We've been asked to quote for a crop-spraying drone that a big farm machinery company will sell under its own name. It's 30,000 a year, with price talks every autumn, and they already expect 3 % off each year. I want to open at 6,000 dollars without the battery, so please be mean with anything that repeats. We're a casting, moulding and machining shop. We have no composites shop and no unscrewing moulds, and everything goes together by hand on the line.

It's an electric multirotor with a 40 litre tank and a 40 kg payload, and no more than 100 kg at take-off. One person drives it to the field in a pickup, so packed up it has to fit in 1.2 x 0.9 x 0.95 m. Getting it ready should take no tools and no push above 100 N. It needs 7 minutes of hover with a full tank. It should spray 10 litres a minute, and the pilot wants to change droplet size in the air and see how much is left. It flies set rows by itself, so it has to notice trees and wires.

The battery is the customer's own: 52.2 V, 30 Ah, 12 kg. The body is 138 mm deep, 300 mm wide (320 over its side ribs) and 256 mm high to the shoulder. It slides down from above onto a blade connector. The work is rough: pesticide, dust, a hose-down every night, and landings on one corner first with a full tank, so any one foot should carry the whole weight.

**Design reasoning**

**What the brief asks in numbers**

I aim for 50 kg with the battery and 90 kg full. Hover then takes 90 × 9.81 = 883 N, or 221 N from each of four corners on average. I size each corner for 400 N, which is 1.8 times hover, to leave thrust for gusts and steering. The worst landing puts 883 N on one foot.

**1. Lifting 90 kg from something that fits in a pickup**

- Chosen: four arms, each with one rotor above and one below. Eight propellers of 1,372 mm stand on pods whose centres are 1,410 mm apart along each side.
- Four single rotors of this size would each need twice the torque and 1.4 times the speed. To load each disc no more than one propeller here they would have to be 1.94 m across, and the arms would grow with them.
- Eight single-rotor arms would need eight hinges, locks and harnesses. The price aim rules that out.

The price is efficiency, since the lower rotor works in the upper one's wake. In hover a rotor lifts about 110 N with 8 N m. At the motor's peak of 15 N m one rotor alone gives about 110 × 15 / 8 = 206 N, so it can hold up its corner of an empty aircraft (123 N) for a landing, but not of a full one (221 N). When a motor stops under a full tank, the flight controller must therefore ease the diagonally opposite corner too and land at once: with 180 N on each of those, the other two carry (883 − 2 × 180) / 2 = 262 N. That has to be set up and tried on a tether before release.

**2. Turning the propellers without gears**

Each motor is a direct-drive outrunner with a 100 x 33 mm stator and 48 rpm/V. It gives 9.55 / 48 = 0.2 N m per ampere in its windings. A loaded hover takes an estimated 8 N m, or 40 A there, for which the controller draws about 27 A from the battery at its higher voltage. That is the motor's full steady rating, so its heat must be tested. The peak is 15 N m. Two 6805 bearings, 38 mm apart between centres, carry the bell on a fixed hollow axle. That axle lets an aerial or a spray head hang still below a turning rotor.

The blades are PA6-GF30, moulded in four kinds because pitch and hand differ. At 2,820 rpm, the unloaded speed on a full battery's 58.8 V, a blade pulls 0.21 kg × 0.31 m × (295 rad/s)² = 5.7 kN. The bolt's shoulder therefore stands in bored seats in both bell and clamp, which keeps that pull off the thread.

**3. Arms that fold past each other and lock by hand**

Fixed arms would span over 3 m. The front arms fold back and 9° down. The rear ones then fold forward and 10.5° up, over them.

- The arm is a bought carbon tube, 50 mm outside and 46 mm inside. At the root socket's mouth, 400 N × 0.66 m / 3,480 mm³ = 76 MPa, which the tube's maker must confirm it can bear. An aluminium tube of the same size would add about 0.3 kg an arm.
- Thrust puts 400 × 0.74 = 296 N m across the hinge. Two short pivots 63 mm apart take it as 4.7 kN each. They leave the middle open, so harness and hose cross at the axis.
- An eccentric lever draws the root shut with 1.6 kN from disc springs, 59 mm from the pivot: 94 N m. A rear pod's lean turns about 24 N m toward folding, and one stopped motor adds 15 N m.
- A sensor in each root reports the shut lever.

**4. A frame that is also the cable duct**

Two 26 mm rails and two 40 mm cross tubes, all 56 mm high, are sawn from 6061-T6 extrusion. Front power leads and signals run inside the rails. The hinge seats are gravity cast in A356 because they are welded to the cross tubes. Gas in a pressure die casting would spoil the weld.

**5. Landing on one corner**

Each skid is one bent 28 x 1.5 mm tube in 6063-T6. With 883 N on one foot, at most 131 mm from the leg, the bending is 116 N m. Divided by 785 mm³ that is 147 MPa, against a yield of about 215 MPa. Shear pins key the leg brackets to the frame.

**6. Forty litres, weighed and sprayed**

- The HDPE tank is blow moulded. Rotational moulding has cheaper tools, but its long cycle is wrong for 30,000 a year.
- It rests on four 50 kg load cells, so the aircraft weighs what is left.
- Fixed nozzles would set the droplet size. Two 76 mm spinning discs set it by speed instead.
- Each disc has its own pump, driven by magnets through a closed can, so no shaft seal meets the pesticide.
- The caps' threads are chased after moulding, because we have no unscrewing moulds.

**7. Amperes, heat and water**

A loaded hover draws about 220 A, and some 230 A while it sprays. The power board sits in the tail directly under the battery's connector, and 8 AWG leads feed the front arms. Two speed controllers flank each tube beside the pod, with finned cases in the wash. Boards are to be varnished and sit behind foam gaskets, so they can be replaced. Potting would keep water out more surely.

Two bought radars and a stereo camera look for obstacles.

**How it is made**

- Die cast in A380, then machined: roots, levers, mounts, motor bases, bells, blade clamps, gear brackets. The controller cases need no machining. One motor mount serves above and below the tube.
- Injection moulded: blades, guards, lances, shells, pump parts, caps.
- Turned: axles, spacers, yokes, pivots, lock barrels.
- Stamped or die cut: gussets, wear plates, heat plate, gaskets.
- Bought: carbon tubes, stators and magnets, bearings, small motors, sensors. The customer supplies the battery.

**How it goes together**

1. Weld the seats to the cross tubes and finish them. Screw the frame together.
2. Add skids, cross bars, arm rests, battery guides and load cells.
3. Build each arm on the bench with harness, controllers and motors. Hang it, then fit and set its lock.
4. Fit the nose and tail shells and their boards, and plug in the cables.
5. Build the pumps onto the tank and lower it in.
6. Fit propellers, aerials and lances. Close the covers and slide in the battery.

For service, the blades come off with two bolts a rotor, and the spray cable unplugs at the tank's front corner.

**Check against the brief**

- 40 litres: laid out for 41, to be confirmed by filling. Payload 40 kg: hovering with it takes the motors' full steady rating, so lift and heat are to be tested. That leaves no margin: if they overheat, a stronger motor must be chosen.
- Take-off mass: 90 kg by budget, within 100 kg, to be weighed.
- Packed size: estimated at 1,033 x 798 x 849 mm with blades tucked along the arms, to be tried.
- No tools, under 100 N: no tools needed. The lever is estimated at 90 N. That, the arm rests' snap and the battery's catches are to be tested. Lifting is still open: the battery weighs 118 N and the aircraft without it 373 N, so the buyer must be asked how one person unloads them.
- Hover: 30 Ah / 220 A = 8.2 minutes on the battery's rated capacity. The 7 minutes asked take 25.7 Ah, or 86 % of that, so the customer must say how far the pack may be drained. An aged pack will give less, so to be tested.
- 10 litres a minute: the pumps are meant to give 6 each, to be tested.
- Droplet size in flight: disc speed is adjustable, droplets to be tested.
- Spray remaining: load cells and a level sensor are fitted. Their accuracy is to be tested, since rubber buffers also touch the tank.
- Set rows: two RTK aerials, their receiver and a flight controller are fitted. Flying rows has to be set up and tried.
- Trees and wires: sensors fitted, detection to be flight tested.
- Battery: it fits, with guides to locate it and catches to hold it. It stands 4 mm ahead of the rear cross tube and 10 mm behind the pump cover. The full tank's bulge may take about 7 mm of that, to be tested.
- Full weight on one foot: the skid tube holds in the static sum above. The brackets, the frame and a real drop are to be tested.
- Pesticide, dust and hosing: to be tested. The foam seals are the doubt. If they leak, the boards must be potted.
- 6,000 dollars, then 3 % off each year: not costed. Parts and hours must be priced before we quote. Four hinges instead of eight, the shared motor mount, standard screws and the cast and moulded parts serve it.

**Weak spots to cure before flight**

The model doesn't have these changes yet: its pivot lugs are still the thin ones, and it holds no controller settings for the speed and current limits below or for easing the opposite corner when a motor stops.

- The root's 8 mm pivot lugs are estimated at 115 to 146 MPa with 480 N on an arm, a fifth above the 400 N I size for, against a yield of 160. First castings must be proof loaded. At 480 N the margin is only 1.1, so the lugs must be made thicker before release.
- The blades may twist unstably near 3,000 rpm by estimate, so they need a spin test. Their drag keeps the motor below its unloaded 2,820 rpm: a hover takes at most 27 A × 52.2 V / 8 N m = 176 rad/s, and peak torque 176 × √(15 / 8) = 241 rad/s, or 2,300 rpm. The speed controllers must hold them to a limit which that test sets, but no lower than this, or peak thrust is lost.
- All eight motors at peak draw 8 × 77 = 616 A, just above the connector's 600 A for 10 s. The controllers must cap it.

design.py (build123d, millimetres) builds the pieces and their assembly, and ends with product, the parts list, where each made piece names the folder of its shop programs. Its other words: bodies: what moves as one, the first standing still; joins: how the copies of a body hold; joints: a tree, each at 0 in the pose drawn; stops: copies that meet at the end of a range; followers: pushed along until they touch; springs: their two ends; order: each copy with the way it comes from, and how far; show: about six seconds of the product at work; limbs: a latch, tab or flap that bends as part of its piece; carries: the load of its use; yearly: how many are made in a year; spec: the ratings, loads, sizes and flows of such a product; drives: what moves each axis; tools: tool points with their payload; balances: it walks, flies, swims or balances; harnesses: wires and cables with their ends, holds and runs, cut to length; tolerances: datums, sizes and fits that matter, by piece. Part 1 of 5:

FILE: design.py
"""Agricultural spraying drone: four folding arms, eight coaxial rotors, a 40 litre tank and two disc atomizers."""

from bisect import bisect
from functools import cache
from itertools import accumulate, combinations
from math import atan2, cos, degrees, hypot, radians, sin, sqrt, tan

from build123d import *


CUT = Mode.SUBTRACT
SIDES = (-1, 1)  # left, right; the nose points to -x
DRAFT, PIN_DRAFT, SHUT_OFF = 1, 0.6, 3.5
WALL = 2.5
STOCK, PAINT_T = 0.5, 0.06
LEAD_IN = 0.5
PILOT = {2.9: 2.4, 3.5: 2.9}  # for thread-forming screws
CLEAR = {2.9: 3.2, 3: 3.4, 3.5: 3.9, 4: 4.5, 5: 5.5}

# Frame, in the deck's coordinates: the deck rises toward the tail
DECK = Pos(-50, 0, 525) * Rot(0, -10, 0)
FRAME_H, FRAME_FLANGE, FRAME_WEB, FRAME_R = 56, 5, 4, 2  # walls
RAIL_W, RAIL_Y = 26, 182
BEAM_W, BEAM_X, BEAM_HALF = 40, 277, 205
RAIL_HALF = BEAM_X - BEAM_W / 2
CABLE_SLOT, RAIL_WINDOW, SLOT_H, SLOT_R = (62, 134), (170, 192), 40, 7
BEAM_TIE = (150, 8)
BEAM_TIE_HOLES = [(side * BEAM_TIE[0], BEAM_TIE[1] + up * 5) for side in SIDES for up in SIDES]
HOSE_SLOT = (192, 234, -18, -6, 5.5)
BEAM_DRAINS, BEAM_DRAIN_D = {-1: [(-12, -76), (-12, 76)], 1: []}, 6  # at the hollow frame's lowest edge
BEAM_SCREWS, RAIL_SCREWS = [(0, 98), (0, 122), (12, 191)], [(37, RAIL_Y), (65, RAIL_Y)]  # from the cross tube toward the middle, and across
CORNER_SCREWS = BEAM_SCREWS + RAIL_SCREWS
GUSSET = [(-16, 88, 6), (16, 88, 6), (16, 170, 20), (77, 170, 6), (77, 194, 6), (9, 199, 7), (-16, 172, 6)]
GUSSET_T = 3
SHELL_SCREWS, ACCESS_HOLE = [(y, z) for y in (-48, 48) for z in (-8, 14)], 9  # driven from the tank's bay
SHELL_PAD, INSERT_D, TAIL_HEELS = 3.5, 5, [(-48, -21), (48, -21)]
STAY, STAY_W, STAY_T, STAY_Z = (-6, 142), 14, 4, FRAME_H / 2 + GUSSET_T  # lugs that tie nose and tail to the gussets
BUFFER_X, BUFFER_Y, BUFFER_Z, BUFFER_H = (-180, 40), 80, 12, 8  # rubber buffers that locate the tank
CELL_X, CELL_PITCH, CELL_H, SADDLE_T = (-144, 46), 68, 13.45, 3
CELL_Y, CELL_LEADS = 178, (72, FRAME_H / 2 + 3)

# Landing gear: the skid's corners lie in its own plane, which leans inward
SKID_D, SKID_WALL, SKID_R, SKID_Y, SKID_LEAN = 28, 1.5, 56, 224, 7
SKID = [(-323, 420), (-403, 0), (-243, 0), (-136, 115), (121, 115), (236, 0), (412, 0), (238, 520)]
LEG_BOLT_DOWN, SOCKET_DEEP, SOCKET_D, SOCKET_BORE, SOCKET_FLOOR, SOCKET_VENT = 26, 42, 38, 28.2, 3.5, 10
BRACKET = [(-26, 174, 14), (-26, 156, 14), (-18, 140, 14), (-18, 90, 8), (18, 90, 8), (18, 170, 20), (76, 170, 8), (76, 194, 8)]
BRACKET_TOE = {-1: [(4, 205, 9), (-13, 201, 8)], 1: [(8, 200, 9), (-12, 187, 8)]}
SHEAR_PINS = {-1: [(-1, 196), (51, RAIL_Y)], 1: [(-1, 185), (51, RAIL_Y)]}  # they key each bracket to cross tube and rail
SHEAR_PIN_D, SHEAR_PIN_L = 6, 10  # ISO 8752
BRACKET_T = 4
BAR_D, BAR_WALL, BAR_UP, BAR_BOLT = 20, 1.5, 190, 34
BAR_SPAN = SKID_Y - BAR_UP * sin(radians(SKID_LEAN))
BAR_HALF = round(BAR_SPAN - 17)
TEE_ANGLE, TEE_BORE, TEE_GAP, TEE_PAD = 6.8, BAR_D + 0.2, 0.4, 17.5

ARMS = [(-1, 1), (-1, -1), (1, -1), (1, 1)]  # end, side
POD_AT = {-1: (702, 875, 590), 1: (705, 781, 565)}
POD_ROLL, POD_LEAN = {-1: -6.5, 1: 8}, 5
FOLD_RISE, FOLD_SPLAY = {-1: -9, 1: 10.5}, {-1: 4, 1: 2}  # where a folded arm points
TUBE_D, TUBE_WALL, TUBE_FROM, TUBE_PAST = 50, 2, 72, 46
TIE_X, TIE_HOLE = 190, 3.2  # cable ties
RIVET_X, RIVET_HOLE, RIVET_SEAT, RIVET_GRIP = 100, 4.1, 27.6, 4.9

# Hinge: x along the arm from the cross tube's end, y toward the side it folds to
SEAT_BASE, SEAT_GAP, SEAT_L, SEAT_DRAFT = 6, 58, 64, 1.5
SLEEVE = [(36, 35, 4), (12, 44, 56), (-41, 35.5, 13), (-58, 11, 12)]  # one half of the seat's section, at its mouth
SEAT_FLOOR, SEAT_BACK, HEEL_Y, SEAT_CUTTER = 7.2, (-37.5, -41), -29, 16  # the cast pocket, in which the root's heel swings
SEAT_WINDOW = (-10, 18, -19, 19, 9)
PIVOT, PIVOT_D = (38, 15), 10  # ISO 7379 shoulder screws
BUSH_D, BUSH_PLAY, BUSH_L = 20, 0.05, 7.2  # the journal in each cheek, which its screw clamps onto the root's lug
PIVOT_NUT_D, PIVOT_NUT_TIGHT, LUG_Z, LUG_SEAT = 14, 0.06, 20, (51, -14)
LUG_EDGE, LUG_CAST = 32, LUG_Z - 1
CAM_Y = -44
LINK_PIN, LINK_D, LINK_L = (14, CAM_Y), 6, 100  # DIN 444 eye bolt
STOP_PIN, STOP_PIN_D = (22, CAM_Y - 8.3), 4
LINK_SLOT, LINK_PIN_L, STOP_PIN_L, PIN_SPOT = 7.6, 40, 24, 2  # both pins cross the link's slot, between spot faces
DETECTOR_AT, DETECTOR = Pos(111, 0, 0) * Rot(74, 0, 0), (18, 38.4)  # radial in the root's socket, 1 from a cheek of the shut lever
SHIM = [(12, -27, 4), (42, -27, 4), (58, -10, 4), (58, 29, 14), (22, 29, 8)]
SHIM_T, SHIM_BORE = 0.8, BUSH_D + 0.5
ROOT_H, ROOT_FLANGE, ROOT_END, ROOT_BORE = 56, 65, 118, 50.2
FORK_EDGE = [(0, -18), (26, 22), (38, 34)]
WEAR_PLATE = [(-30, 24, 2), (-39, 24, 3), (CAM_Y - 11, 14.5, 2), (CAM_Y - 11, 3.5, 1), (CAM_Y + 3.5, 3.5, 1)]  # one half
WEAR_T, WEAR_SCREWS = 1, [(-36, -18.5), (-36, 18.5)]
CAM_R, CAM_THROW, CAM_PAST = 11.5, 5, 18  # shut, it lies 0.25 past its highest lift
CAM_CENTRE = (-CAM_THROW * cos(radians(CAM_PAST)), -CAM_THROW * sin(radians(CAM_PAST)))
BARREL = (TUBE_FROM + WEAR_T + CAM_R - CAM_CENTRE[0], CAM_Y)
BARREL_D, BARREL_PLAY, BARREL_FLAT, BARREL_HOLE = 12, 0.08, 4, LINK_D + 0.1
LINK_WASHER_T, LOCK_SPRING = 1.6, {"free": 12, "fitted": 11.1, "flat": 10.5}  # 1.6 kN as fitted, which the nut behind it sets
SPRING_FROM = BARREL[0] + BARREL_FLAT + LINK_WASHER_T
BARREL_TRAVEL = (-0.8, LOCK_SPRING["fitted"] - LOCK_SPRING["flat"])
LEVER_W, LEVER_SLOT, LEVER_FORK = 28, 14.4, 28  # with the lever open, the nut stands clear of its fork
LEVER_NUB, CAM_FACE = (49, -CAM_Y - TUBE_D / 2 - PAINT_T), 1.5  # the nub stops the shut lever on the tube
LEVER_OPEN, LEVER_RANGE, LINK_OPEN = 78, {-1: 104, 1: 124}, 20
REST_X, REST_MOUTH, REST_W, REST_SCREWS = {-1: -128, 1: 110}, {-1: -4.3, 1: 7.7}, 38, (-16, -3)
REST_WEB, REST_T = 3, 3.9
REST_LIP, REST_SPRING = 12, 5  # how far the outer finger reaches past the tube's middle, and the degrees that it gives

# Motor pod: z along the rotor axis from the arm's middle, x outward
MOUNT_TOP, MOUNT_GAP, MOUNT_SIDE, KEY_X = 32, 0.75, 36, 24
MOUNT_SCREWS, MOUNT_SEATS, MOTOR_SCREWS, MOUNT_BOSS = (33, 32), (12, 16), (52, 33), 11
GUARD = [(-62, 60, 1, 2), (-38, 66, 6.5, 14), (38, 66, 6.5, 14), (62, 60, 1, 2)]  # height, radius, inward and outward bulge
GUARD_SCREW_Z, GUARD_T = 25, 2
GUARD_NECK = (-75, 70, 61)  # closes over the speed controllers' ends and plugs: its end, height and half width
BASE_T, BASE_HUB, AXLE_SEAT = 5, 48, 28
WEEP_D, BASE_WEEP_Z = 4, 38.5  # drains, so that no water stands on the bearings
STATOR_D, STATOR_BORE, STATOR_Z, STATOR_H, SLOTS, POLES = 100, 56, 52, 33, 36, 42
BEARING_BORE, BEARING_D, BEARING_W = 25, 37, 7  # 6805
BEARING_SEAT = BEARING_D - 0.025  # P7, for the turning outer ring of a C3 bearing in light alloy
BELL_TOP, BELL_WEB, BELL_RIM, BELL_D, BELL_HUB = 99, 94.5, 7, 108, 51
BEARING_Z = (54, BELL_TOP - BEARING_W)
SPACER_L, INNER_SPACER, OUTER_SPACER = BEARING_Z[1] - BEARING_Z[0] - BEARING_W, (26, 28.5), (34, 36.9)
AXLE_TOP, AXLE_TIGHT, GLUE_PLAY = BELL_TOP - 0.5, 0.07, 0.04  # the cap clamps both inner rings, short of the axle's end
YOKE_D, YOKE_BORE, YOKE_Z = 111, 107, 50
AXLE_THREAD, AXLE_PITCH, AXLE_TAPPED = 20, 1, 15
CAP_D, CAP_STUD, CAP_FLATS, FLATS_Z, CAP_COLLAR = 28.5, 12, 24, 2, 8
ADAPTER_D, ADAPTER_NECK, ADAPTER_BORE, ADAPTER_L, ADAPTER_GROOVE = 23.5, 21, 15, 60, (48, 52)
AERIAL_SPIGOT, AERIAL_SEAT, AERIAL_L, AERIAL_SCREW = 12, 40, 117, 5  # it is plugged, pushed in and held by a set screw
KNURL, LANCE_GRIP = (38, 47), 0.08  # the lance's halves are drawn onto a straight knurl
COVER_D, COVER_TOP, COVER_SCREW_R, COVER_SCREWS = 122, 106.5, 33, (60, 120, 240, 300)

# Propellers
PROP_R, BLADE_PIVOT, BOSS_TOP, BLADE_T, BLADE_EYE, WASHER_T, CLAMP_T, COLLAR_D = 686, 42, 110, 12, 34, 0.5, 4.2, 40
SPRING_H = 2.3  # three disc springs, 3.45 high when free and 1.5 when flat, press each blade between its washers with 240 N
BLADE_Z = BOSS_TOP + WASHER_T + BLADE_T / 2
CLAMP_Z = BOSS_TOP + 3 * WASHER_T + BLADE_T + SPRING_H
BLADE_BOLT_L, BOLT_LUG_W = 25, 16  # a lug under the web holds the end of each bolt's thread
BOLT_SEAT = CLAMP_Z + CLAMP_T - BLADE_BOLT_L  # the shoulder stands in a bored seat, which takes the blade's pull off the thread
TIP_RISE, LOWER_PITCH, BLADE_FOLD = 35, 1.12, 118
BLADE_EDGE, GATE_FLAT = 0.9, 16.6
AEROFOIL = [  # share of the chord, thickness outboard and at the root, camber
    (0, 0.15, 0.24, 0), (0.14, 1.6, 1.25, 0.04), (0.62, 0.9, 1.25, 0.05), (1, 0, 0.24, 0)]
BLADE = [  # radius, leading edge, trailing edge, thickness, pitch angle, share of aerofoil in the section
    (46, 15.5, -15.5, 6, 0, 0), (70, 17, -17, 6, 3, 0.2), (95, 20, -23, 6.3, 14, 0.7), (125, 24, -31, 6.6, 19, 1),
    (170, 26, -41, 6.6, 19, 1), (220, 26, -48, 6.6, 17, 1), (275, 25, -51, 6.5, 15, 1), (345, 22, -47, 6.4, 13, 1),
    (410, 19, -41, 6.2, 11.5, 1), (480, 17, -36, 5.6, 10, 1), (550, 16, -30, 4.6, 9, 1), (620, 15, -24, 3.5, 8, 1),
    (PROP_R, 15, -18, 2.4, 7, 1)]
EYE_CORE, EYE_RIBS, EYE_RIB, EYE_WEB = (16.6, 28), 6, 2.4, 3.6  # cored from both faces, under the washers
BLADES_STOWED = {-1: (170, 170), 1: (195, 240)}  # where the upper and lower blades point as the arms start to fold, from outward
BLADES_PACKED, BLADES_CLOSED = {-1: (182, 178), 1: (186, 186)}, 92  # and for transport, along the arms with their tips together
ROTOR_ANGLES = [123, -160, -74, -147, 165, -76, -55, 163]  # upper and lower of each arm, from +x

# Speed controllers: x along the arm, z away from the tube
ESC_X, ESC_L, ESC_W, ESC_SEAT, ESC_TOP, ESC_GAP = -120, 114, 57, 29.5, 57, 0.3
ESC_EAR_Y, ESC_EAR_T, ESC_SCREWS = 32.5, 4, (52, 23)
ESC_FINS, ESC_HEADS = range(2, 33, 6), ESC_TOP - 2.5
ESC_FLOOR, WELL_FLOOR, ESC_GASKET_T = ESC_SEAT - 1, 25.4, 1.5
ESC_BOARD = [(-51, -14, 1), (-42, -23, 1), (42, -23, 1), (51, -14, 1), (51, 14, 1), (42, 23, 1), (-33, 23, 1), (-33, 1, 1),
             (-51, 1, 1)]
ESC_BOARD_Z, ESC_POSTS, BOARD_T = 39, [(38, -18), (38, 18), (-38.5, -17.5)], 1.6
ESC_SINK, ESC_SINK_Z, PAD_R = (8, 32, -17, 17), 44.5, 3  # 1.6 over the transistors
PAD_T = 2
ESC_WINDOW = (-53, -20, -16, 16, 9)
ESC_PROP, ESC_WIRE_WAY, CAPACITOR_WELL = (-9, 19), (-53, -26, -13, 16, 6), (4, 30.4, 11, 23)
SUPPLY_HOLE, SIGNAL_HOLE = (-45.5, 8), (-41, -9)  # in the gasket
SOCKET_SEAL_X, SOCKET_SEAL_T, PHASE_SOCKET = 53.5, 3, (23.7, 7.9)
LENS, PLUG_HOOD = (-50, -30, -16, 16, 5), (50, 69, -16, 16, 1.5)

# Lance and atomizer, in the pod's coordinates
LANCE = [(0, -138), (0, -236), (-68, -299)]
LANCE_D, LANCE_BEND, LANCE_GAP, LANCE_EAR = 32, 40, 0.2, 8
LANCE_SCREWS = [(-19, -148), (19, -148), (-108, -321), (-39, -246.5)]
ATOMIZER_X, ATOMIZER_D, ATOMIZER_TOP, ATOMIZER_FACE = -80, 50, -280, -345
SPRAY_MOTOR_D, SPRAY_MOTOR_L, FEED_SCREW = 44, 38, 12
HOSE_D, HOSE_HOLE = 8, 12
INLET_Z, ELBOW_X, ELBOW_TOP = -10, 35, 12  # from the motor's face
INLET_THREAD, INLET_BOSS = 8, 15  # M8 x 1
DISC_D, DISC_Z, DISC_RIB, DISC_RIBS, DISC_TEETH = 76, -25, 3, 18, 36

# Shells
SHELL_R, NOSE_SPLIT, TAIL_SPLIT = 10, 42, 607
SEAM_GAP, SEAM_GASKET_T, SEAM_GASKET_W = 0.7, 1, 4
FOAM_T, FOAM_FITTED = 2, 1.4  # over the heat plate and over the battery socket's flange
SLOT_SEAL = {-1: (2.5, NOSE_SPLIT), 1: (3, 30)}  # thickness and top, between a shell and its cross tube
NOSE_FLOOR, NOSE_SHOULDER, POD_INSIDE, SNOUT_FLARE, HOOD_BLEND = -85, 58, 128, 26, 1.5
NOSE = [  # level; x of the rear wall, the bays, the lamp pods and the snout; half widths of the rear wall, over the pods and of the snout
    (NOSE_FLOOR, -309, -373, -376, -402, 108, 128, 37), (-82, -300.2, -381, -385, -422, 122, 146, 41),
    (-58, -299.7, -386, -391, -434, 126, 152, 42), (-44, -299.5, -393, -402, -441, 133, 164, 42),
    (-31, -299.2, -400, -420, -447.5, 145, 181, 42.5), (-20, -299, -401, -420.5, -453, 145.2, 182, 43),
    (14, -298.5, -403, -421.3, -470, 145.6, 183, 43.5), (NOSE_SPLIT, -298, -404, -422, -473, 146, 184, 44)]
HOOD = [(NOSE_SPLIT + SEAM_GAP, *NOSE[-1][1:]), (55, -298.5, -403, -421, -472, 145.6, 183, 43.5),
        (NOSE_SHOULDER, -305, -397, -415, -466, 143, 177, 41)]
CROWN = [(48, -311, -394, 132, 30), (74, -313, -392, 122, 30), (78, -324, -378, 106, 22)]  # level, rear, front, half width, corner radius
TURRET = [(47, -352, -465, 45, 38), (70, -353, -463, 44, 38), (84, -354, -443, 43, 39), (96, -356, -439, 41, 39)]  # carries the radar
NOSE_WELLS, WELL_TOP = [(-374, -162), (-374, 162), (-384, -94), (-384, 94)], 44
NOSE_WEEP = (-396, 0)  # at the floor's lowest edge
LAMP_AT, LAMP_SCREW, LAMP_W = (-422, 157, -16), (27, 0), 34
CAMERA_AT, CAMERA_SCREWS, CAMERA_FOOT = (-450, 0, -16), [(11, -21), (11, 21)], -13
STEREO_W, STEREO_SCREWS = 72, (-29, 29)
STEREO_HOLES = [(0, 12), *[(y, 5.2) for y in STEREO_SCREWS]]
RADAR_AT, RADAR_D, RADAR_H, RADAR_SCREW_R = (-398, 0, TURRET[-1][0]), 68, 122, 24
SPRAY_CABLE_AT, SPRAY_CABLE_HOLE = (-340, 104), 22
TRAY_AT, TRAY_EARS, TRAY_POSTS = (-340, 0, -52), (112, 24), [(x, y) for x in (-95, 0, 95) for y in (-24, 24)]
CABLE_BOARD, CABLE_BOARD_Z, MODULE_X, MODULE_SCREWS = (200, 58), 7, (-64, 0, 64), [(-22, -18), (22, 18)]
MODULE_FOOT, FOOT_SCREWS, HEAT_PLATE, HEAT_PLATE_T = (30, 40), [(0, -12), (0, 12)], (184, 56, 6), 2
MODULE_H = TRAY_AT[2] - NOSE_FLOOR + FOAM_FITTED
PLATE_SCREWS = [(x + a, b) for x in MODULE_X for a, b in FOOT_SCREWS]
TAIL = [  # level, from, to, half width, front chamfer, rear chamfer; grown by the edge radius
    (526, 264, 305, 90, 2, 8), (539, 261, 320, 117, 2, 7), (557, 258, 331, 134, 2, 5), (TAIL_SPLIT, 249.4, 334, 141, 6, 6),
    (634, 253, 320, 134, 6, 8)]
TAIL_WELL_D, TAIL_WELL_TOP = 8, 546  # cored from below, under the board's two longest posts
TAIL_LUGS = [(347.6, -70), (347.6, 70), (305, -154.6), (305, 154.6)]
POWER_BOARD = [(134, 0, 4), (134, 15, 4), (114, 25, 4), (94, 48, 6), (60, 48, 4), (58, 76, 8)]
POWER_BOARD_AT, POWER_SCREWS = (333, 0, 559), [(-127, 8), (127, 8), (-51, 68), (51, 68), (-34, 7), (34, 7)]
SOCKET_X, SOCKET_TOP, SOCKET_PINS, SOCKET_PIN_D = 269, 660, (7, 16, 25), 6
SOCKET_FLANGE, SOCKET_SCREWS, DATA_PINS, DATA_PIN_D = (28, 106, 4), [(0, -46), (0, 46)], (-3, 3), 1
POWER_SLOT, POWER_BOARD_T = (-13, 13, 44.5, 51.5), 3.2
RTK_AT, RTK_H = (270, 116), 62
REAR_RADAR_X, REAR_RADAR_SCREWS, REAR_RADAR_LEAD = 285, (-22, 22), (-6, -76)

# Battery
BATTERY = (56, 194, 150, 356, 612)  # from, to, half width, underside, shoulder; it leaves room for the full tank's wall to bulge
GUIDE_X, GUIDE_W, GUIDE_SCREWS, GUIDE_T = 142, 74, [(-22, 559), (22, 559)], 4
BATTERY_RIB, CATCH_T, CATCH_BITE, CATCH_RAMP = 10, 1.8, 1.4, 35

# Tank, in the deck's coordinates
TANK_R, TANK_BLEND, TANK_WALL, TANK_SEAM = 18, 4, 3, -30
SUMP_X, SUMP_Z, TANK_BACK, TANK_RAKE = -22, -290.5, 14.5, 12  # the rear face rises from the floor's edge, and leans back
TANK_BELLY = [  # level, front, tuck of the rear face, half width, front and rear corner radius
    (SUMP_Z, -70, 10, 82, 36, 18), (-288, -92, 0, 99, 44, 26), (-262, -134, 0, 126, 56, 30), (-236, -175, 0, 149, 62, 32),
    (-214, -204, 0, 161, 68, 34), (-170, -217, 0, 162, 70, 36), (-70, -248, 0, 162, 70, 36), (-10, -248, 0, 162, 70, 36),
    (36, -248, 0, 162, 70, 36), (80, -232, 0, 162, 70, 36)]
# Shoulder and ridge: rows of (x, underside, top, half width, lower chamfer, upper chamfer), grown by the edge radius
TANK_TOP = [(-229, 63, 112, 140, 3, 16), (-190, 60, 132, 182, 3, 14), (TANK_SEAM, 58, 152, 185, 3, 16), (74, 60, 132, 183, 3, 14),
            (86, 68, 118, 170, 3, 12)]
TANK_RIDGE = [(-205, 100, 140, 50, 5, 10), (TANK_SEAM, 98, 187, 59, 5, 14), (76, 100, 176, 54, 5, 12)]
TANK_PANELS = [  # sunk into each flank, one inside the other: corners (x, level), the floor's half width at the seam, and its draft
    ([(-250, -56, 8), (-46, -56, 12), (-92, -206, 16), (-250, -150, 8)], 156, 3),
    ([(-215, -84, 6), (-80, -84, 10), (-116, -172, 12), (-215, -140, 6)], 148.5, 0.6)]
PANEL_BEVEL, GROOVE_D = 40, 9
TANK_GROOVE = [  # for the level gauge's lead
    (-66, -52, -296), (-86, -41, -286), (-105, -40, -279), (-123, -52, -269), (-137, -88, -258), (-152, -114, -244), (-180, -118, -227),
    (-199, -114, -207), (-205, -125, -178), (-206, -134, -150), (-210, -145, -100), (-208, -150, -66), (-207, -152, -42), (-210, -157, -18)]
BRIDGE_H = 4
BRIDGES = [(-160, -1, -39), (5, -1, -39), (-132, 1, -250), (-48, 1, -256)]  # for the cable ties: x, side, level
GAUGE_Y, GAUGE_SUNK, GAUGE_RECESS = 0, 8, (38, 60)
NECK_Y, NECK_D, NECK_TOP, SUMP_D = -142, 100, 206, 42
FILLER_THREAD, DRAIN_THREAD = (NECK_D, 5, 1.5), (SUMP_D, 4, 1.3)  # root diameter, pitch and depth of both caps' threads
FILLER_CAP, DRAIN_CAP = (FILLER_THREAD, 120, 22, 12), (DRAIN_THREAD, 57, 14, 8)  # thread, diameter, depth, grips
THREAD_TURNS, THREAD_FLANK, THREAD_PLAY, CAP_RELIEF = 2, 30, 0.25, 6
GASKET_T, GASKET_FITTED, VENT_HOLE = 3, 2.5, 12
GAUGE_D, GAUGE_HOLE = 12, 16
SUMP_FLANGE, SUMP_BORE, SUMP_L, OUTLET_D, STRAINER_BORE = 52, 35, 67, 24, 27.6
STRAINER_SEAL, STRAINER_SEAT = -8, 33.2  # for a 30 x 2 O-ring, which passes the branches untouched
PUMP_DOWN, PUMP_TURN = 37, {-1: 30, 1: 36}
PUMP_FACE, PUMP_OUTLET, PUMP_BACK, PUMP_SCREW, PUMP_END = 36, (38, 9, 45), 53, 22, 114  # along the pump from the sump's middle
MAGNET, MAGNET_Z = (10, 22, 16), 56.5
CAN_T, CAN_END, VANE_ROOT = 3, 76, 49
SPINDLE_D, SPINDLE, CLIP_Z = 4, (45, CAN_END + 5), 46.8
IMPELLER_BUSH, IMPELLER_BUSH_Z = (4.05, 7, 24), 48.7  # of carbon, with 0.3 of end play each way
IMPELLER_BORE = IMPELLER_BUSH[1] - 0.05
THRUST_RING, THRUST_RING_Z = (4.05, 8, 1), (CLIP_Z + 0.6, CAN_END - 3)
PUMP_EARS, SUMP_PLATE_T, FITTING_L, FITTING_THREAD = [(-33, 4), (33, -4)], 4, 14, 6
PUMP_COVER_X, PUMP_COVER_Y = 46, 167.5
PUMP_COVER = [(60, 187), (16, 181, 16), (-108, 238, 14), (-58, 424, 16), (-16, 446, 16), (60, 388)]
CHEEK_CUT = [(14, 170), (-20, 250, 20), (-130, 330), (-130, 170)]  # off the right cheek, where the spray cable comes in
PUMP_COVER_WAIST, PUMP_COVER_TUCK = 305, 15  # below this height the cheeks follow the tank inward, at this angle
COVER_BOSSES = [(y, z) for y in (-82, 82) for z in (290, 370)]
BOSS_H, METER_Z, METER_SCREWS, PUMP_FOOT_Y = 12, 335, (-22, 22), 92
JUNCTION_Z, LEAD_HOLES = 272, [(-100, 256), (100, 256)]

# Electrics: each socket's place on its board and the nets of its pins
VOLTS, FULL_VOLTS = 52.2, 58.8
MOTOR_AMPS, PHASE_AMPS, DISC_AMPS, PUMP_AMPS, FLIGHT_AMPS, AUX_AMPS = 27, 35, 4.2, 2.3, 0.5, 0.8  # in a hover at 90 kg, spraying
ESC_POWER_Y, ESC_SIGNAL_Y = 11.6, SIGNAL_HOLE[1]
JACKS, JACK_D, JACK_HOLE, JACK_H = [(x, 10) for x in (7, -7, -21, 21)], 6.35, 7.4, 18  # SMA: two radio aerials, two RTK aerials
ARM_SOCKETS = [(17, 26), (-17, 26), (-51, 26), (51, 26)]
NOSE_SUPPLY, NOSE_SIGNALS = "VPUMP GND VFC GND VAUX +12V LOCK3 LOCK4 DISC3 -", "CANH CANL PWM5 PWM6 PWM7 PWM8 DISC4 GND"
ARM_SIGNALS = [f"CANH CANL PWM{2 * k + 1} GND CANH CANL PWM{2 * k + 2} GND" + (f" VDISC{k + 1} GND DISC{k + 1} -" if k > 1 else "")
               for k in range(4)]
SPRAY_SIGNALS = "VPUMP GND +12VS PUMP1 PUMP2 FLOW1 FLOW2 LEVEL"  # sockets with 52 V have pole counts that no signal plug fits
POWER_PORTS = {
    "J5": ((-106, 12), ARM_SIGNALS[2]), "J6": ((106, 12), ARM_SIGNALS[3]), "J7": ((-78, 11), "+12V GND LOCK3 -"),
    "J8": ((78, 11), "+12V GND LOCK4 -"),
    "J9": ((-80, 30), NOSE_SUPPLY), "J10": ((80, 30), NOSE_SIGNALS)}
CABLE_PORTS = {
    "J1": ((62, -12), ARM_SIGNALS[0]), "J2": ((-62, -12), ARM_SIGNALS[1]), "J3": ((44, -12), "+12V GND LOCK1 -"),
    "J4": ((-44, -12), "+12V GND LOCK2 -"),
    "J5": ((-86, 15), "+15VL LAMP"), "J6": ((86, 15), "+15VL LAMP"), "J7": ((-68, 15), NOSE_SUPPLY), "J8": ((68, 15), NOSE_SIGNALS),
    "J9": ((-36, 21), "+15VF CANH GND CANL"), "J10": ((-86, -12), "+15VR CANH GND CANL"),
    "J11": ((-18, -12), " ".join(f"EXC GND A{n} B{n}" for n in range(1, 5))), "J12": ((84, -12), SPRAY_SIGNALS + " - - - -"),
    "J13": ((37, 21), "+12V GND FPV_P FPV_N TILT -"), "J14": ((10, -12), "+12V GND EYE_P EYE_N")}


# Sketches and features

def path(corners, closed=False):
    """Lines through (x, y) or (x, y, radius), with those corners rounded."""
    points, runs = [Vector(*c[:2]) for c in corners], []
    for k, (corner, p) in enumerate(zip(corners, points)):
        if len(corner) < 3 or not corner[2]:
            runs.append([p])
            continue
        a, b = (points[k - 1] - p).normalized(), (points[(k + 1) % len(points)] - p).normalized()
        half, r = radians(a.get_angle(b)) / 2, corner[2]
        runs.append([p + a * (r / tan(half)), p + (a + b).normalized() * (r / sin(half) - r), p + b * (r / tan(half))])
    edges = []
    for run, following in zip(runs, runs[1:] + runs[:closed]):
        if len(run) == 3:
            edges.append(Edge.make_three_point_arc(*run))
        if (following[0] - run[-1]).length > 1e-6:
            edges.append(Edge.make_line(run[-1], following[0]))
    return Wire(edges)


def outline(corners):
    face = Face(path(corners, closed=True))
    return face if face.normal_at().Z > 0 else Face(path(corners[::-1], closed=True))


def oblong(x0, x1, y0, y1, r=0, grow=0):
    r = r and max(r + grow, 0.3)
    return outline([(x0 - grow, y0 - grow, r), (x1 + grow, y0 - grow, r), (x1 + grow, y1 + grow, r), (x0 - grow, y1 + grow, r)])


def centred(w, h, r=0, x=0, y=0):
    return oblong(x - w / 2, x + w / 2, y - h / 2, y + h / 2, r)


def disc(d, x=0, y=0):
    return Face(Wire.make_circle(d / 2, Plane((x, y, 0))))


def polar(r, angle):
    return r * cos(radians(angle)), r * sin(radians(angle))


def hexagon(flats):
    return outline([polar(flats / sqrt(3), 60 * k) for k in range(6)])


def four(x, y):
    return [(x, y), (x, -y), (-x, y), (-x, -y)]


def pad(sketch, start, end, draft=0, on=Plane.XY, mode=Mode.ADD):
    """Extrudes one sketch or several between two levels of a plane; draft narrows them toward the end."""
    faces = [on.offset(start).location * face for face in (sketch if isinstance(sketch, list) else [sketch])]
    return extrude([face if end > start else -face for face in faces], abs(end - start), taper=draft, mode=mode)


def pocket(sketch, start, end, draft=0, on=Plane.XY):
    pad(sketch, start, end, draft, on, CUT)


def hollow(sketch, start, end, r):
    """A drafted pocket whose floor is rounded into its walls."""
    with BuildPart() as room:
        pad(sketch, start, end, DRAFT)
        fillet(room.edges().group_by(Axis.Z)[-1 if end > start else 0], r)
    add(room.part, mode=CUT)


def holes(d, places, start, end, draft=0, on=Plane.XY):
    pocket([disc(d, *p) for p in places], start, end, draft, on)


def bosses(d, places, start, end, draft=DRAFT, on=Plane.XY):
    pad([disc(d, *p) for p in places], start, end, draft, on)


def spin(corners, on=Plane.XY, mode=Mode.ADD):
    """Revolves a profile of (radius, level) about a plane's normal."""
    return revolve(on.location * Plane.XZ.location * outline(corners), Axis(on.origin, on.z_dir), mode=mode)


def ring(bore, d, start, end, on=Plane.XY, mode=Mode.ADD):
    return spin([(bore / 2, start), (d / 2, start), (d / 2, end), (bore / 2, end)], on, mode)


def pipe(line, d, mode=Mode.ADD):
    return sweep(Plane(line @ 0, z_dir=line % 0).location * disc(d), line, mode=mode)


def faceted(rows, radius, at=Location()):
    """A block bevelled by the planes that wrap its eight-sided rows, then grown by the radius, which rounds all edges."""
    sections = [[Vector(x, y, z) for x, y in ((a, c - w), (a + c, -w), (b - d, -w), (b, d - w), (b, w - d), (b - d, w), (a + c, w),
                                              (a, w - c))]
                for z, a, b, w, c, d in rows]
    block = Solid.make_box(2000, 2000, rows[-1][0] - rows[0][0], Plane((-1000, -1000, rows[0][0])))
    for k in range(8):
        for low, high in combinations(sections, 2):
            bevel = Plane(low[k], z_dir=(low[k] - low[k - 1]).cross(high[k] - low[k]))
            if all((row[k] - low[k]).dot(bevel.z_dir) < 1e-6 for row in sections):
                block = block.split(bevel, Keep.BOTTOM)
    return at * block.offset_3d(None, radius, kind=Kind.ARC)


def mix(a, b, share):
    return [p + (q - p) * share for p, q in zip(a, b)]


def eased(rows, steps):
    """Rows on the smooth curve that the given ones guide: it meets the first and the last, and rounds off the others."""
    knots = [rows[0], *[mix(a, b, 0.5) for a, b in zip(rows[1:], rows[2:-1])], rows[-1]]
    return [mix(mix(a, b, k / steps), mix(b, c, k / steps), k / steps) for a, b, c in zip(knots, rows[1:], knots[1:])
            for k in range(steps)] + [rows[-1]]


def plan_at(plan, rows, level):
    """The corners of a symmetric plan at a level; plan gives its right half, from the rear forward."""
    fine = eased(rows, 48)
    a, b = next(((a, b) for a, b in zip(fine, fine[1:]) if level <= b[0]), fine[-2:])
    half = plan(*mix(a, b, (level - a[0]) / (b[0] - a[0])))
    return half + [(x, -y, r) for x, y, r in half[::-1]]


def contour(plan, rows, level, inset=0):
    """A sculpted body's section; the inset is taken square to its sloping skin."""
    low, high = max(level - 0.5, rows[0][0]), min(level + 0.5, rows[-1][0])
    corners, under, over = (plan_at(plan, rows, z) for z in (level, low, high))
    points, inner = [Vector(x, y) for x, y, _ in corners], []
    for k, p in enumerate(points):
        slope = (Vector(over[k][:2]) - Vector(under[k][:2])) / (high - low)
        m, n = (side.cross(Vector(0, 0, 1)).normalized() for side in (p - points[k - 1], points[(k + 1) % len(points)] - p))
        a, b, turn = inset * hypot(1, slope.dot(m)), inset * hypot(1, slope.dot(n)), m.cross(n).Z
        inner.append((p.X - (a * n.Y - b * m.Y) / turn, p.Y - (b * m.X - a * n.X) / turn, corners[k][2] - (inset if turn > 0 else -inset)))
    return outline(inner)


def even_levels(rows):
    """Levels at even steps along the skin."""
    fine, count = eased(rows, 400), 5 * (len(rows) - 1)
    run = [0, *accumulate(hypot(b[0] - a[0], max(abs(q - p) for p, q in zip(a[1:], b[1:])) / 2) for a, b in zip(fine, fine[1:]))]
    return [fine[bisect(run, run[-1] * k / count) - 1][0] for k in range(count)] + [rows[-1][0]]


def sculpted(plan, rows, inset=0, closed=(True, True)):
    """A smooth body, lofted upward through its plans. With an inset it is the room inside, which runs past an end that isn't closed."""
    low, high = rows[0][0], rows[-1][0]
    start, end = (level + way * inset * (1 if shut else -0.2) for level, way, shut in zip((low, high), (1, -1), closed))
    levels = [start + (level - low) * (end - start) / (high - low) for level in even_levels(rows)]
    return Solid.make_loft([Pos(0, 0, z) * contour(plan, rows, min(max(z, low), high), inset).outer_wire() for z in levels])


def mirrored(piece, plane=Plane.XZ):
    with BuildPart() as other:
        add(piece.mirror(plane))
    return other.part


def point(at, *p):
    return (at * Pos(*p)).position


def way(at, *v):
    return (point(at, *v) - at.position).normalized()


def frame(origin, x, z):
    z, x = Vector(z).normalized(), Vector(x)
    return Plane(origin, x - z * x.dot(z), z).location


FLIP = Rot(180, 0, 0)
ACROSS = Plane((0, 0, 0), (0, 0, 1), (0, 1, 0))  # sketches in (z, x), levels along y
ORIGIN = [(0, 0)]


# Skeleton

def arm_line(end, side):
    x, y, z = POD_AT[end]
    return point(DECK, end * BEAM_X, side * BEAM_HALF, 0), Vector(end * x, side * y, z)


def folded_way(end, side):
    level, rise = polar(1, FOLD_RISE[end])
    along, out = polar(level, FOLD_SPLAY[end])
    return Vector(-end * along, side * out, rise)


def hinge_frame(end, side):
    root, pod = arm_line(end, side)
    return frame(root, pod - root, (pod - root).cross(folded_way(end, side)))


def fold_angle(end):
    root, pod = arm_line(end, 1)
    return (pod - root).get_angle(folded_way(end, 1))


def tip_frame(end, side):
    """At the pod's middle, x along the tube."""
    root, pod = arm_line(end, side)
    along = (pod - root).normalized()
    return frame(pod, along, Vector(0, 0, 1) - along * along.Z) * Rot(side * POD_ROLL[end], 0, 0)


def rotor_frame(pod, angle):
    return frame(pod.position, (*polar(1, angle), 0), way(pod, 0, 0, 1))


def skid_frame(side):
    return Pos(0, side * SKID_Y, SKID_D / 2) * Rot(90 + side * SKID_LEAN, 0, 0)


def leg_in_skid(end):
    """At a leg's top, z up the leg and x in the skid's plane."""
    top, foot = (Vector(*p) for p in (SKID[:2] if end < 0 else SKID[:-3:-1]))
    return frame(top, (1, 0, 0), top - foot)


def bar_down(end):
    leg = leg_in_skid(end)
    return (leg.position.Y - BAR_UP) / way(leg, 0, 0, 1).Y


def tee_frame(end, side):
    """Where a cross bar meets a leg: y up the leg, x toward the other skid."""
    leg = skid_frame(side) * leg_in_skid(end)
    up = way(leg, 0, 0, 1)
    normal = Vector(0, -side, 0).cross(up)
    return frame(point(leg, 0, 0, -bar_down(end)), up.cross(normal), normal)


def corner(end, side, along, across):
    return end * (BEAM_X - along), side * across


def rest_frame(end, side):
    """On the rail's outer face: x outward, z along the folded arm, y to the side where that arm lies."""
    along = folded_way(end, side)
    return frame(point(DECK, REST_X[end], side * (RAIL_Y + RAIL_W / 2), 0), (0, side, 0), Vector(along.X, 0, along.Z) * -side)


def rest_centre(end):
    """Where the folded arm's axis passes through its rest."""
    folded = rest_frame(end, 1).inverse() * hinge_frame(end, 1) * Pos(*PIVOT) * Rot(0, 0, fold_angle(end)) * Pos(0, -PIVOT[1])
    along = way(folded, 1, 0, 0)
    return folded.position - along * (folded.position.Z / along.Z)


def facet(a, b, share, radius, y=0):
    """On a shell's sloping face between two points (x, z) of its rows: z outward, x across."""
    a, b = Vector(a[0], y, a[1]), Vector(b[0], y, b[1])
    out = Vector(0, 1, 0).cross(b - a).normalized()
    return frame(a + (b - a) * share + out * radius, (0, 1, 0), out)


def tank_back(y, z):
    """On the tank's rear face at a height above the ground."""
    foot = DECK * frame((TANK_BACK, y, SUMP_Z), (0, 1, 0), (1, 0, -tan(radians(TANK_RAKE))))
    return foot * Pos(0, (z - foot.position.Z) / way(foot, 0, 1, 0).Z)


HINGES = [hinge_frame(*arm) for arm in ARMS]
TIPS = [tip_frame(*arm) for arm in ARMS]
PODS = [tip * Rot(0, -POD_LEAN, 0) for tip in TIPS]
MOTORS = [pod * turn for pod in PODS for turn in (Location(), FLIP)]
PROPS = [rotor_frame(PODS[m // 2], angle) for m, angle in enumerate(ROTOR_ANGLES)]
ROTORS = [prop * Rot(180 * (m % 2), 0, 0) for m, prop in enumerate(PROPS)]
ESCS = [tip * Pos(ESC_X, 0, 0) * Rot(turn, 0, 0) for tip in TIPS for turn in (-90, 90)]
ATOMIZERS = [pod * Pos(ATOMIZER_X, 0, ATOMIZER_FACE) for pod in PODS[2:]]
LEGS = [skid_frame(side) * leg_in_skid(end) for end, side in ARMS]
TEES = [tee_frame(*arm) for arm in ARMS]
SUMP = DECK * Pos(SUMP_X, 0, SUMP_Z)
PUMPS = [SUMP * Pos(0, 0, -PUMP_DOWN) * Rot(0, -PUMP_TURN[side], 0) * Rot(-90 * side, 0, 0) for side in SIDES]
GAUGE = facet(TANK_BELLY[2][1::-1], TANK_BELLY[1][1::-1], 0.45, -GAUGE_SUNK, GAUGE_Y)
STEREO = facet(NOSE[3][4::-4], NOSE[2][4::-4], 0.75, 0)
TRAY = Pos(*TRAY_AT) * Rot(0, 0, 90)
POWER = Pos(*POWER_BOARD_AT) * Rot(0, 0, 90)
COVER_WALL = frame((PUMP_COVER_X, 0, 0), (0, 1, 0), (1, 0, 0))
SHELL_WALL = {end: frame((end * (BEAM_X + BEAM_W / 2), 0, 0), (0, end, 0), (end, 0, 0)) for end in SIDES}


# Frame

def frame_section(width):
    return Face(centred(width, FRAME_H, FRAME_R).outer_wire(), [centred(width - 2 * FRAME_WEB, FRAME_H - 2 * FRAME_FLANGE, 1).outer_wire()])


def rail_threads(side):
    """Mouth, direction, size and wall of each tapped hole of a side rail."""
    rail = (DECK * Pos(0, side * RAIL_Y, 0)).inverse()
    return ([(Vector(end * (BEAM_X - a), 0, up * FRAME_H / 2), Vector(0, 0, -up), 5, FRAME_FLANGE) for end in SIDES for up in SIDES
             for a, _ in RAIL_SCREWS]
            + [(Vector(x + s * CELL_PITCH / 2, side * (CELL_Y - RAIL_Y), FRAME_H / 2), Vector(0, 0, -1), 4, FRAME_FLANGE) for x in CELL_X
               for s in SIDES]
            + [(point(rail * rest_frame(end, side), 0, y, 0), Vector(0, -side, 0), 4, FRAME_WEB) for end in SIDES for y in REST_SCREWS]
            + [(point(rail, GUIDE_X + x, side * (RAIL_Y - RAIL_W / 2), z), Vector(0, side, 0), 4, FRAME_WEB) for x, z in GUIDE_SCREWS]
            + [(Vector(x, -side * RAIL_W / 2, BUFFER_Z), Vector(0, side, 0), 4, FRAME_WEB) for x in BUFFER_X])


def rail_pins():
    return [(end * (BEAM_X - SHEAR_PINS[end][1][0]), 0) for end in SIDES]


def beam_pins(end):
    along, across = SHEAR_PINS[end][0]
    return [(-end * along, side * across) for side in SIDES]


def beam_threads(end):
    return ([(Vector(-end * a, side * b, up * FRAME_H / 2), Vector(0, 0, -up), 5, FRAME_FLANGE) for side in SIDES for up in SIDES
             for a, b in BEAM_SCREWS]
            + [(Vector(-end * STAY[0], side * STAY[1], FRAME_H / 2), Vector(0, 0, -1), 4, FRAME_FLANGE) for side in SIDES]
            + [(Vector(BEAM_W / 2, side * BUFFER_Y, BUFFER_Z), Vector(-1, 0, 0), 4, FRAME_WEB) for side in SIDES if end < 0])


def tapped(threads):
    for mouth, along, d, wall in threads:
        holes(d, ORIGIN, 0, wall, on=Plane(mouth, z_dir=along))


def side_rail(side):
    with BuildPart() as rail:
        pad(frame_section(RAIL_W), -RAIL_HALF, RAIL_HALF, on=Plane.YZ)
        tapped(rail_threads(side))
        holes(SHEAR_PIN_D, rail_pins(), -FRAME_H / 2, 0)
        pocket(oblong(*HOSE_SLOT), 0, -side * RAIL_W, on=Plane.XZ)
    return rail.part


def make_left_rail():
    return side_rail(-1)


def make_right_rail():
    return side_rail(1)


def beam_end(end, side):
    """The mitre of a cross tube, square to its arm."""
    return Plane((0, side * BEAM_HALF, 0), z_dir=way(DECK.inverse() * hinge_frame(end, side), 1, 0, 0))


def cross_tube(end):
    with BuildPart() as tube:
        pad(frame_section(BEAM_W), -BEAM_HALF - BEAM_W, BEAM_HALF + BEAM_W, on=Plane.XZ)
        for side in SIDES:
            split(bisect_by=beam_end(end, side), keep=Keep.BOTTOM)
            for span, face in ((CABLE_SLOT, end), (RAIL_WINDOW, -end)):
                pocket(oblong(*sorted(side * y for y in span), -SLOT_H / 2, SLOT_H / 2, SLOT_R), 0, face * BEAM_W, on=Plane.YZ)
        holes(TIE_HOLE, BEAM_TIE_HOLES, 0, end * BEAM_W, on=Plane.YZ)
        holes(CLEAR[4], SHELL_SCREWS, 0, end * BEAM_W, on=Plane.YZ)
        holes(ACCESS_HOLE, SHELL_SCREWS, 0, -end * BEAM_W, on=Plane.YZ)
        holes(SHEAR_PIN_D, beam_pins(end), -FRAME_H / 2, 0)
        for at in BEAM_DRAINS[end]:
            holes(BEAM_DRAIN_D, [at], -FRAME_H / 2, 0)
        tapped(beam_threads(end))
    return tube.part


def make_front_cross_tube():
    return cross_tube(-1)


def make_rear_cross_tube():
    return cross_tube(1)


def make_gusset():
    with BuildPart() as gusset:
        pad(outline(GUSSET), -GUSSET_T / 2, GUSSET_T / 2)
        holes(CLEAR[5], CORNER_SCREWS, -GUSSET_T, GUSSET_T)
        holes(CLEAR[4], [STAY], -GUSSET_T, GUSSET_T)
    return gusset.part

def arm_rest(end):
    """A foot, a webbed neck and a cradle, whose outer finger snaps over the folded arm."""
    x, y, _ = rest_centre(end)
    seat = TUBE_D / 2 / cos(radians(FOLD_SPLAY[end])) + REST_W / 2 * (tan(radians(FOLD_SPLAY[end])) - tan(radians(DRAFT)))
    slope, half = REST_W / 2 * tan(radians(DRAFT)), REST_W / 2
    cradle, at_cradle = disc(2 * (seat + REST_T), x, y), lambda v: v.X < x and hypot(v.X - x, v.Y - y) < seat + REST_T + 0.01
    with BuildSketch() as plan:
        add([outline([(0, -23, 1), (4, -23, 1), (4, 5, 2), (x - 22, 8, 16), (x + 2, y), (x - 8, y + 6), (0, 24.5, 2)]), cradle])
        fillet(plan.vertices().filter_by(at_cradle), 1.5)
    with BuildSketch() as window:
        add(outline([(3.5, 8.3, 2), (x - 24.3, 11.4, 12.5), (x - 1.5, y), (x - 7, y + 3), (3.5, 22.2, 2)]))
        add(cradle, mode=CUT)
        fillet(window.vertices().filter_by(at_cradle), 1.8)
    with BuildPart() as rest:
        for z in (-half, half):
            pad(plan.face(), 0, z, DRAFT)
            hollow(window.face(), z, REST_WEB * z / REST_W, 1.2)
        spin([(0, -half), (seat + slope, -half), (seat, 0), (seat + slope, half), (0, half)], Plane((x, y, 0)), CUT)
        gap = sqrt(seat ** 2 - REST_LIP ** 2)
        mouth = [(REST_LIP - 4, gap - 1.6), (REST_LIP + 3, gap + 1.2), (REST_LIP + 3, seat + 8), (60, seat + 8),
                 (60, -seat - 8), (9, -seat - 8), (9, -seat - 0.1), (-2, -seat)]
        for z in (-half, half):
            pocket(Pos(x, y) * Rot(0, 0, REST_MOUTH[end]) * outline(mouth), z, 0, DRAFT)
        holes(CLEAR[4], [(s, 0) for s in REST_SCREWS], -1, 5, on=Plane.YZ)
    return rest.part


def make_front_arm_rest():
    return arm_rest(-1)


def make_rear_arm_rest():
    return arm_rest(1)


def make_battery_guide():
    """Lies on the rail's inner face: y up from the ground, z toward the battery, over whose side rib the barbs snap.

    Their undersides slope, so that a pull on the handle cams them back."""
    half, floor, top = GUIDE_W / 2, BATTERY[3], BATTERY[4]
    reach = RAIL_Y - RAIL_W / 2 - BATTERY[2] - BATTERY_RIB
    with BuildPart() as guide:
        pad(oblong(-half, half, floor - 16, top - 26, 5), 0, 17, DRAFT)
        pad(oblong(-half - 4, half + 4, floor - 18, floor, 5), 0, 42, DRAFT)
        hollow(oblong(-half + 3, half - 3, floor + 0.5, top, 2.5), 17, GUIDE_T, 1.2)
        hollow([oblong(a, b, floor - 15, floor - 2.2, 2) for a, b in ((-half - 1, -0.7), (0.7, half + 1))], 42, GUIDE_T, 1.2)
        runner = [(3, GUIDE_T), (1.1, GUIDE_T, 1), (1, reach - 0.5)]
        for x in (-14, 14):
            pad(Pos(x, 0) * outline(runner + [(-a, *rest) for a, *rest in runner[::-1]]), 1 - floor, 28 - top, on=Plane.XZ)
        pocket(outline([(top - 28, GUIDE_T), (top - 28, reach), (top - 36, reach)]), -20, 20, on=Plane.YZ)  # lead-in
        pad(oblong(-30, 30, top - 30, top + 24, 4), 0, CATCH_T)
        ramp = lambda z: top + (z - reach) / tan(radians(CATCH_RAMP))
        for x in (-24, -8, 8, 24):
            loft([Pos(x, 0, CATCH_T) * oblong(-1.2, 1.2, top - 2, top + 22), Pos(x, 0, reach - 1) * oblong(-1.06, 1.06, ramp(reach - 1), top + 9),
                  Pos(x, 0, reach + CATCH_BITE) * oblong(-1, 1, ramp(reach + CATCH_BITE), ramp(reach + CATCH_BITE) + 1)], ruled=True)
        holes(CLEAR[4], GUIDE_SCREWS, 0, GUIDE_T)
    return guide.part


# Landing gear

def skid_line():
    return path([SKID[0], *[(*p, SKID_R) for p in SKID[1:-1]], SKID[-1]])


def make_skid():
    line = skid_line()
    with BuildPart() as skid:
        pipe(line, SKID_D)
        pipe(line, SKID_D - 2 * SKID_WALL, CUT)
        for end in SIDES:
            across = Plane(leg_in_skid(end) * Plane.YZ.location)
            holes(CLEAR[5], [(0, -LEG_BOLT_DOWN)], -SKID_D, SKID_D, on=across)
            holes(CLEAR[5], [(0, -bar_down(end))], -SKID_D, SKID_D, on=across)
    return skid.part


def make_cross_bar():
    with BuildPart() as bar:
        ring(BAR_D - 2 * BAR_WALL, BAR_D, -BAR_HALF, BAR_HALF, Plane.YZ)
        holes(CLEAR[4], [(side * (BAR_SPAN - BAR_BOLT), 0) for side in SIDES], -BAR_D, BAR_D)
    return bar.part


@cache
def make_tee_clamp_a():
    bar = Plane((0, 0, 0), (0, 0, -1), (*polar(1, TEE_ANGLE), 0))
    leg = Plane((0, 0, 0), (0, 0, -1), (0, 1, 0))
    bolts = [(0, 0), polar(BAR_BOLT, TEE_ANGLE)]
    with BuildPart() as clamp:
        spin([(0, -33), (SKID_D / 2 + 3, -28), (SKID_D / 2 + 3, 28), (0, 33)], leg)
        spin([(0, 0), (BAR_D / 2 + 5, 0), (BAR_D / 2 + 2.6, 46), (0, 50)], bar)
        pad(outline([(10, -26), (42, -5), (40, 14), (10, 27)]), TEE_GAP, 3.2, 3)
        bosses(11, bolts, TEE_GAP, TEE_PAD, 2)
        split(bisect_by=Plane.XY.offset(TEE_GAP))
        holes(SKID_D, ORIGIN, -40, 40, on=leg)
        holes(TEE_BORE, ORIGIN, 0, 60, on=bar)
        holes(CLEAR[4], bolts, 0, TEE_PAD)
    return clamp.part


def make_tee_clamp_b():
    return mirrored(make_tee_clamp_a(), Plane.XY)


def bracket_face(end):
    """The frame's underside, seen from the top of a right leg."""
    return (skid_frame(1) * leg_in_skid(end)).inverse() * DECK * Pos(0, 0, -FRAME_H / 2)


@cache
def gear_bracket_casting(end):
    face = bracket_face(end)
    seen = lambda a, b: tuple(point(face, *corner(end, 1, a, b), 0))[:2]
    with BuildPart() as plate:
        pad(outline([(*seen(a, b), r) for a, b, r in BRACKET + BRACKET_TOE[end]]), 50, -20, DRAFT)
        split(bisect_by=Plane(face).offset(-BRACKET_T))
    with BuildPart() as bracket:
        add(plate.part)
        bosses(SOCKET_D, ORIGIN, 30, -SOCKET_DEEP)
        for toe, foot in (((26, 172), -14), ((-14, 112), 4 - SOCKET_DEEP)):
            tip = point(face, *corner(end, 1, *toe), -1)
            rib = Rot(0, 0, degrees(atan2(tip.Y, tip.X)))
            reach = Vector(tip.X, tip.Y).length
            loft([rib * Pos(0, 0, foot) * oblong(10, 16, -1.2, 1.2), rib * Pos(0, 0, tip.Z) * oblong(10, reach, -2.2, 2.2),
                  rib * Pos(0, 0, 50) * oblong(10, reach + 1, -2.8, 2.8)], ruled=True)
        split(bisect_by=Plane(face), keep=Keep.BOTTOM)
        holes(SOCKET_BORE - STOCK, ORIGIN, -SOCKET_DEEP, -STOCK, DRAFT)
        holes(SOCKET_BORE + 2, ORIGIN, 30, SOCKET_FLOOR, 2)
    return bracket.part


@cache
def gear_bracket(end):
    with BuildPart() as bracket:
        add(gear_bracket_casting(end))
        holes(SOCKET_BORE, ORIGIN, -SOCKET_DEEP, 0)
        holes(SOCKET_VENT, ORIGIN, 0, SOCKET_FLOOR)
        holes(CLEAR[5], [corner(end, 1, *p) for p in CORNER_SCREWS], 0, -BRACKET_T, on=Plane(bracket_face(end)))
        holes(SHEAR_PIN_D, [corner(end, 1, *p) for p in SHEAR_PINS[end]], 0, -BRACKET_T, on=Plane(bracket_face(end)))
        holes(CLEAR[5], [(0, -LEG_BOLT_DOWN)], -SOCKET_D, SOCKET_D, on=Plane.YZ)
    return bracket.part


def make_gear_bracket_m1():
    return gear_bracket(-1)


def make_gear_bracket_m2():
    return mirrored(gear_bracket(-1))


def make_gear_bracket_m3():
    return mirrored(gear_bracket(1))


def make_gear_bracket_m4():
    return gear_bracket(1)


# Hinge and lock

def sleeve_body():
    with BuildPart() as sleeve:
        pad(outline(SLEEVE + [(y, -z, r) for y, z, r in SLEEVE[::-1]]), SEAT_L, 0, SEAT_DRAFT, Plane.YZ)
    return sleeve.part


def seat_pocket():
    """Open toward the side that the arm folds to: the cheeks have stock, and are relieved where the heel swings."""
    half, slope = SEAT_GAP / 2, (SEAT_L - SEAT_FLOOR) * tan(radians(SEAT_DRAFT))
    with BuildPart() as room:
        pad(oblong(HEEL_Y - 6, 80, 2 * STOCK - half, half - 2 * STOCK), SEAT_L, SEAT_FLOOR, SEAT_DRAFT, Plane.YZ)
        loft([Plane.YZ.offset(x).location * oblong(back, HEEL_Y + 1 + grow, -half - 0.6 - grow, half + 0.6 + grow, 3)
              for x, back, grow in zip((SEAT_FLOOR, SEAT_L), SEAT_BACK, (0, slope))])
        pad(oblong(-100, HEEL_Y, -LINK_SLOT / 2, LINK_SLOT / 2), SEAT_BASE, SEAT_L, -DRAFT, Plane.YZ)
        pad(oblong(*SEAT_WINDOW), 0, SEAT_FLOOR, -3, Plane.YZ)
    return room.part


@cache
def hinge_seat_casting():
    with BuildPart() as seat:
        add(sleeve_body())
        add(seat_pocket(), mode=CUT)
    return seat.part


LOCK_PINS = [(LINK_PIN, LINK_D, LINK_PIN_L), (STOP_PIN, STOP_PIN_D, STOP_PIN_L)]


def make_hinge_seat():
    half, r = SEAT_GAP / 2, SEAT_CUTTER / 2
    with BuildPart() as seat:
        add(hinge_seat_casting())
        pocket(oblong(HEEL_Y - r, 80, -half, half, r), SEAT_BASE, SEAT_L, on=Plane.YZ)
        holes(BUSH_D, [PIVOT], -SEAT_GAP, SEAT_GAP)
        for at, d, length in LOCK_PINS:
            holes(d, [at], -half, half)
            for up in SIDES:
                holes(d + PIN_SPOT, [at], up * length / 2, up * SEAT_GAP)
    return seat.part


def make_hinge_shim():
    with BuildPart() as shim:
        pad(outline(SHIM), 0, SHIM_T)
        holes(SHIM_BORE, [PIVOT], 0, SHIM_T)
    return shim.part


def lug_relief():
    with BuildPart() as relief:  # cored out of the flange where the lugs meet it
        pad(oblong(6, ROOT_H / 2 - 1.5, -LUG_CAST, LUG_CAST, 2), ROOT_FLANGE, ROOT_FLANGE + 2, DRAFT, Plane.YZ)
    return relief.part


@cache
def arm_root_casting():
    half = ROOT_H / 2
    cast, lug, web, toe = half + 1.5, LUG_CAST, 22.7, CAM_Y - 11
    with BuildPart() as root:
        pad(outline([(half + 0.6, -cast, 3), (half + 0.6, cast, 3), (-half - 1, cast, 3), (toe, 15.5, 3), (toe, -15.5, 3),
                     (-half - 1, -cast, 3)]), ROOT_FLANGE, TUBE_FROM, 2, Plane.YZ)
        pocket(oblong(-60, CAM_Y + LINK_D / 2 + 0.5, -3.5, 3.5, 1), TUBE_FROM, ROOT_FLANGE, 2, Plane.YZ)
        fork = [(-22.5, web, 2), (-12, web, 2), (2, lug, 2), (LUG_EDGE, lug, 2), (LUG_EDGE, cast, 2), (-half, cast, 3)]
        pad(outline(fork + [(y, -z, r) for y, z, r in fork[::-1]]), ROOT_FLANGE, SEAT_BASE - STOCK, DRAFT, Plane.YZ)
        pocket(outline([*FORK_EDGE, (0, FORK_EDGE[-1][1])]), -ROOT_H, ROOT_H)
        side = [(0, half), (ROOT_FLANGE, half + 0.7), (TUBE_FROM + 1, half + 0.3), (TUBE_FROM + 1, ROOT_H), (0, ROOT_H)]
        for up in SIDES:  # little draft on the milled sides keeps the lugs thin enough to cast
            pocket(outline([(x, up * z) for x, z in side]), -ROOT_H, ROOT_H, on=Plane.XZ)
        add(lug_relief(), mode=CUT)
        bosses(ROOT_H - 0.1, ORIGIN, TUBE_FROM, ROOT_END, 0.7, Plane.YZ)
        holes(ROOT_BORE - STOCK, ORIGIN, ROOT_END, TUBE_FROM + STOCK, DRAFT, Plane.YZ)
        pocket(oblong(-12, 21, -20, 20, 14), TUBE_FROM + 1, ROOT_FLANGE, 3, Plane.YZ)
    return root.part


def fork_tip():
    """The edge of a lug that goes first between the seat's shims."""
    (x0, y0), (x1, y1) = FORK_EDGE[:2]
    return [(SEAT_BASE, -ROOT_H / 2 - 2), (SEAT_BASE, y0 + (y1 - y0) * (SEAT_BASE - x0) / (x1 - x0)), *FORK_EDGE[1:]]


def make_arm_root():
    tip, bevel = fork_tip(), outline([polar(LEAD_IN, 90 * k) for k in range(4)])
    with BuildPart() as root:
        add(arm_root_casting())
        pad(oblong(SEAT_BASE, ROOT_END, -60, 60), -ROOT_H / 2, ROOT_H / 2, mode=Mode.INTERSECT)
        pocket(oblong(LUG_SEAT[1], 60, -LUG_Z, LUG_Z, 10), 0, LUG_SEAT[0], on=Plane.YZ)
        for a, b in zip(tip, tip[1:]):
            edge = Vector(b) - Vector(a)
            for up in SIDES:
                pocket(bevel, -1, edge.length + 1, on=Plane((*a, up * ROOT_H / 2), (0, 0, 1), edge))
        spin([(0, TUBE_FROM), (ROOT_BORE / 2, TUBE_FROM), (ROOT_BORE / 2, ROOT_END - LEAD_IN), (ROOT_BORE / 2 + LEAD_IN, ROOT_END),
              (0, ROOT_END)], Plane.YZ, CUT)
        holes(RIVET_HOLE, [(RIVET_X, 0)], -ROOT_H, ROOT_H, on=Plane.XZ)
        holes(5, ORIGIN, 0, ROOT_H, on=Plane(DETECTOR_AT))
        holes(PIVOT_NUT_D, [PIVOT], -ROOT_H, ROOT_H)
        holes(3, WEAR_SCREWS, ROOT_FLANGE, TUBE_FROM, on=Plane.YZ)
    return root.part


def make_pivot_bush():
    with BuildPart() as bush:
        pad(disc(BUSH_D - BUSH_PLAY), 0, BUSH_L)
        chamfer(bush.edges().group_by(Axis.Z)[0], LEAD_IN)
        holes(PIVOT_D, ORIGIN, 0, BUSH_L)
    return bush.part
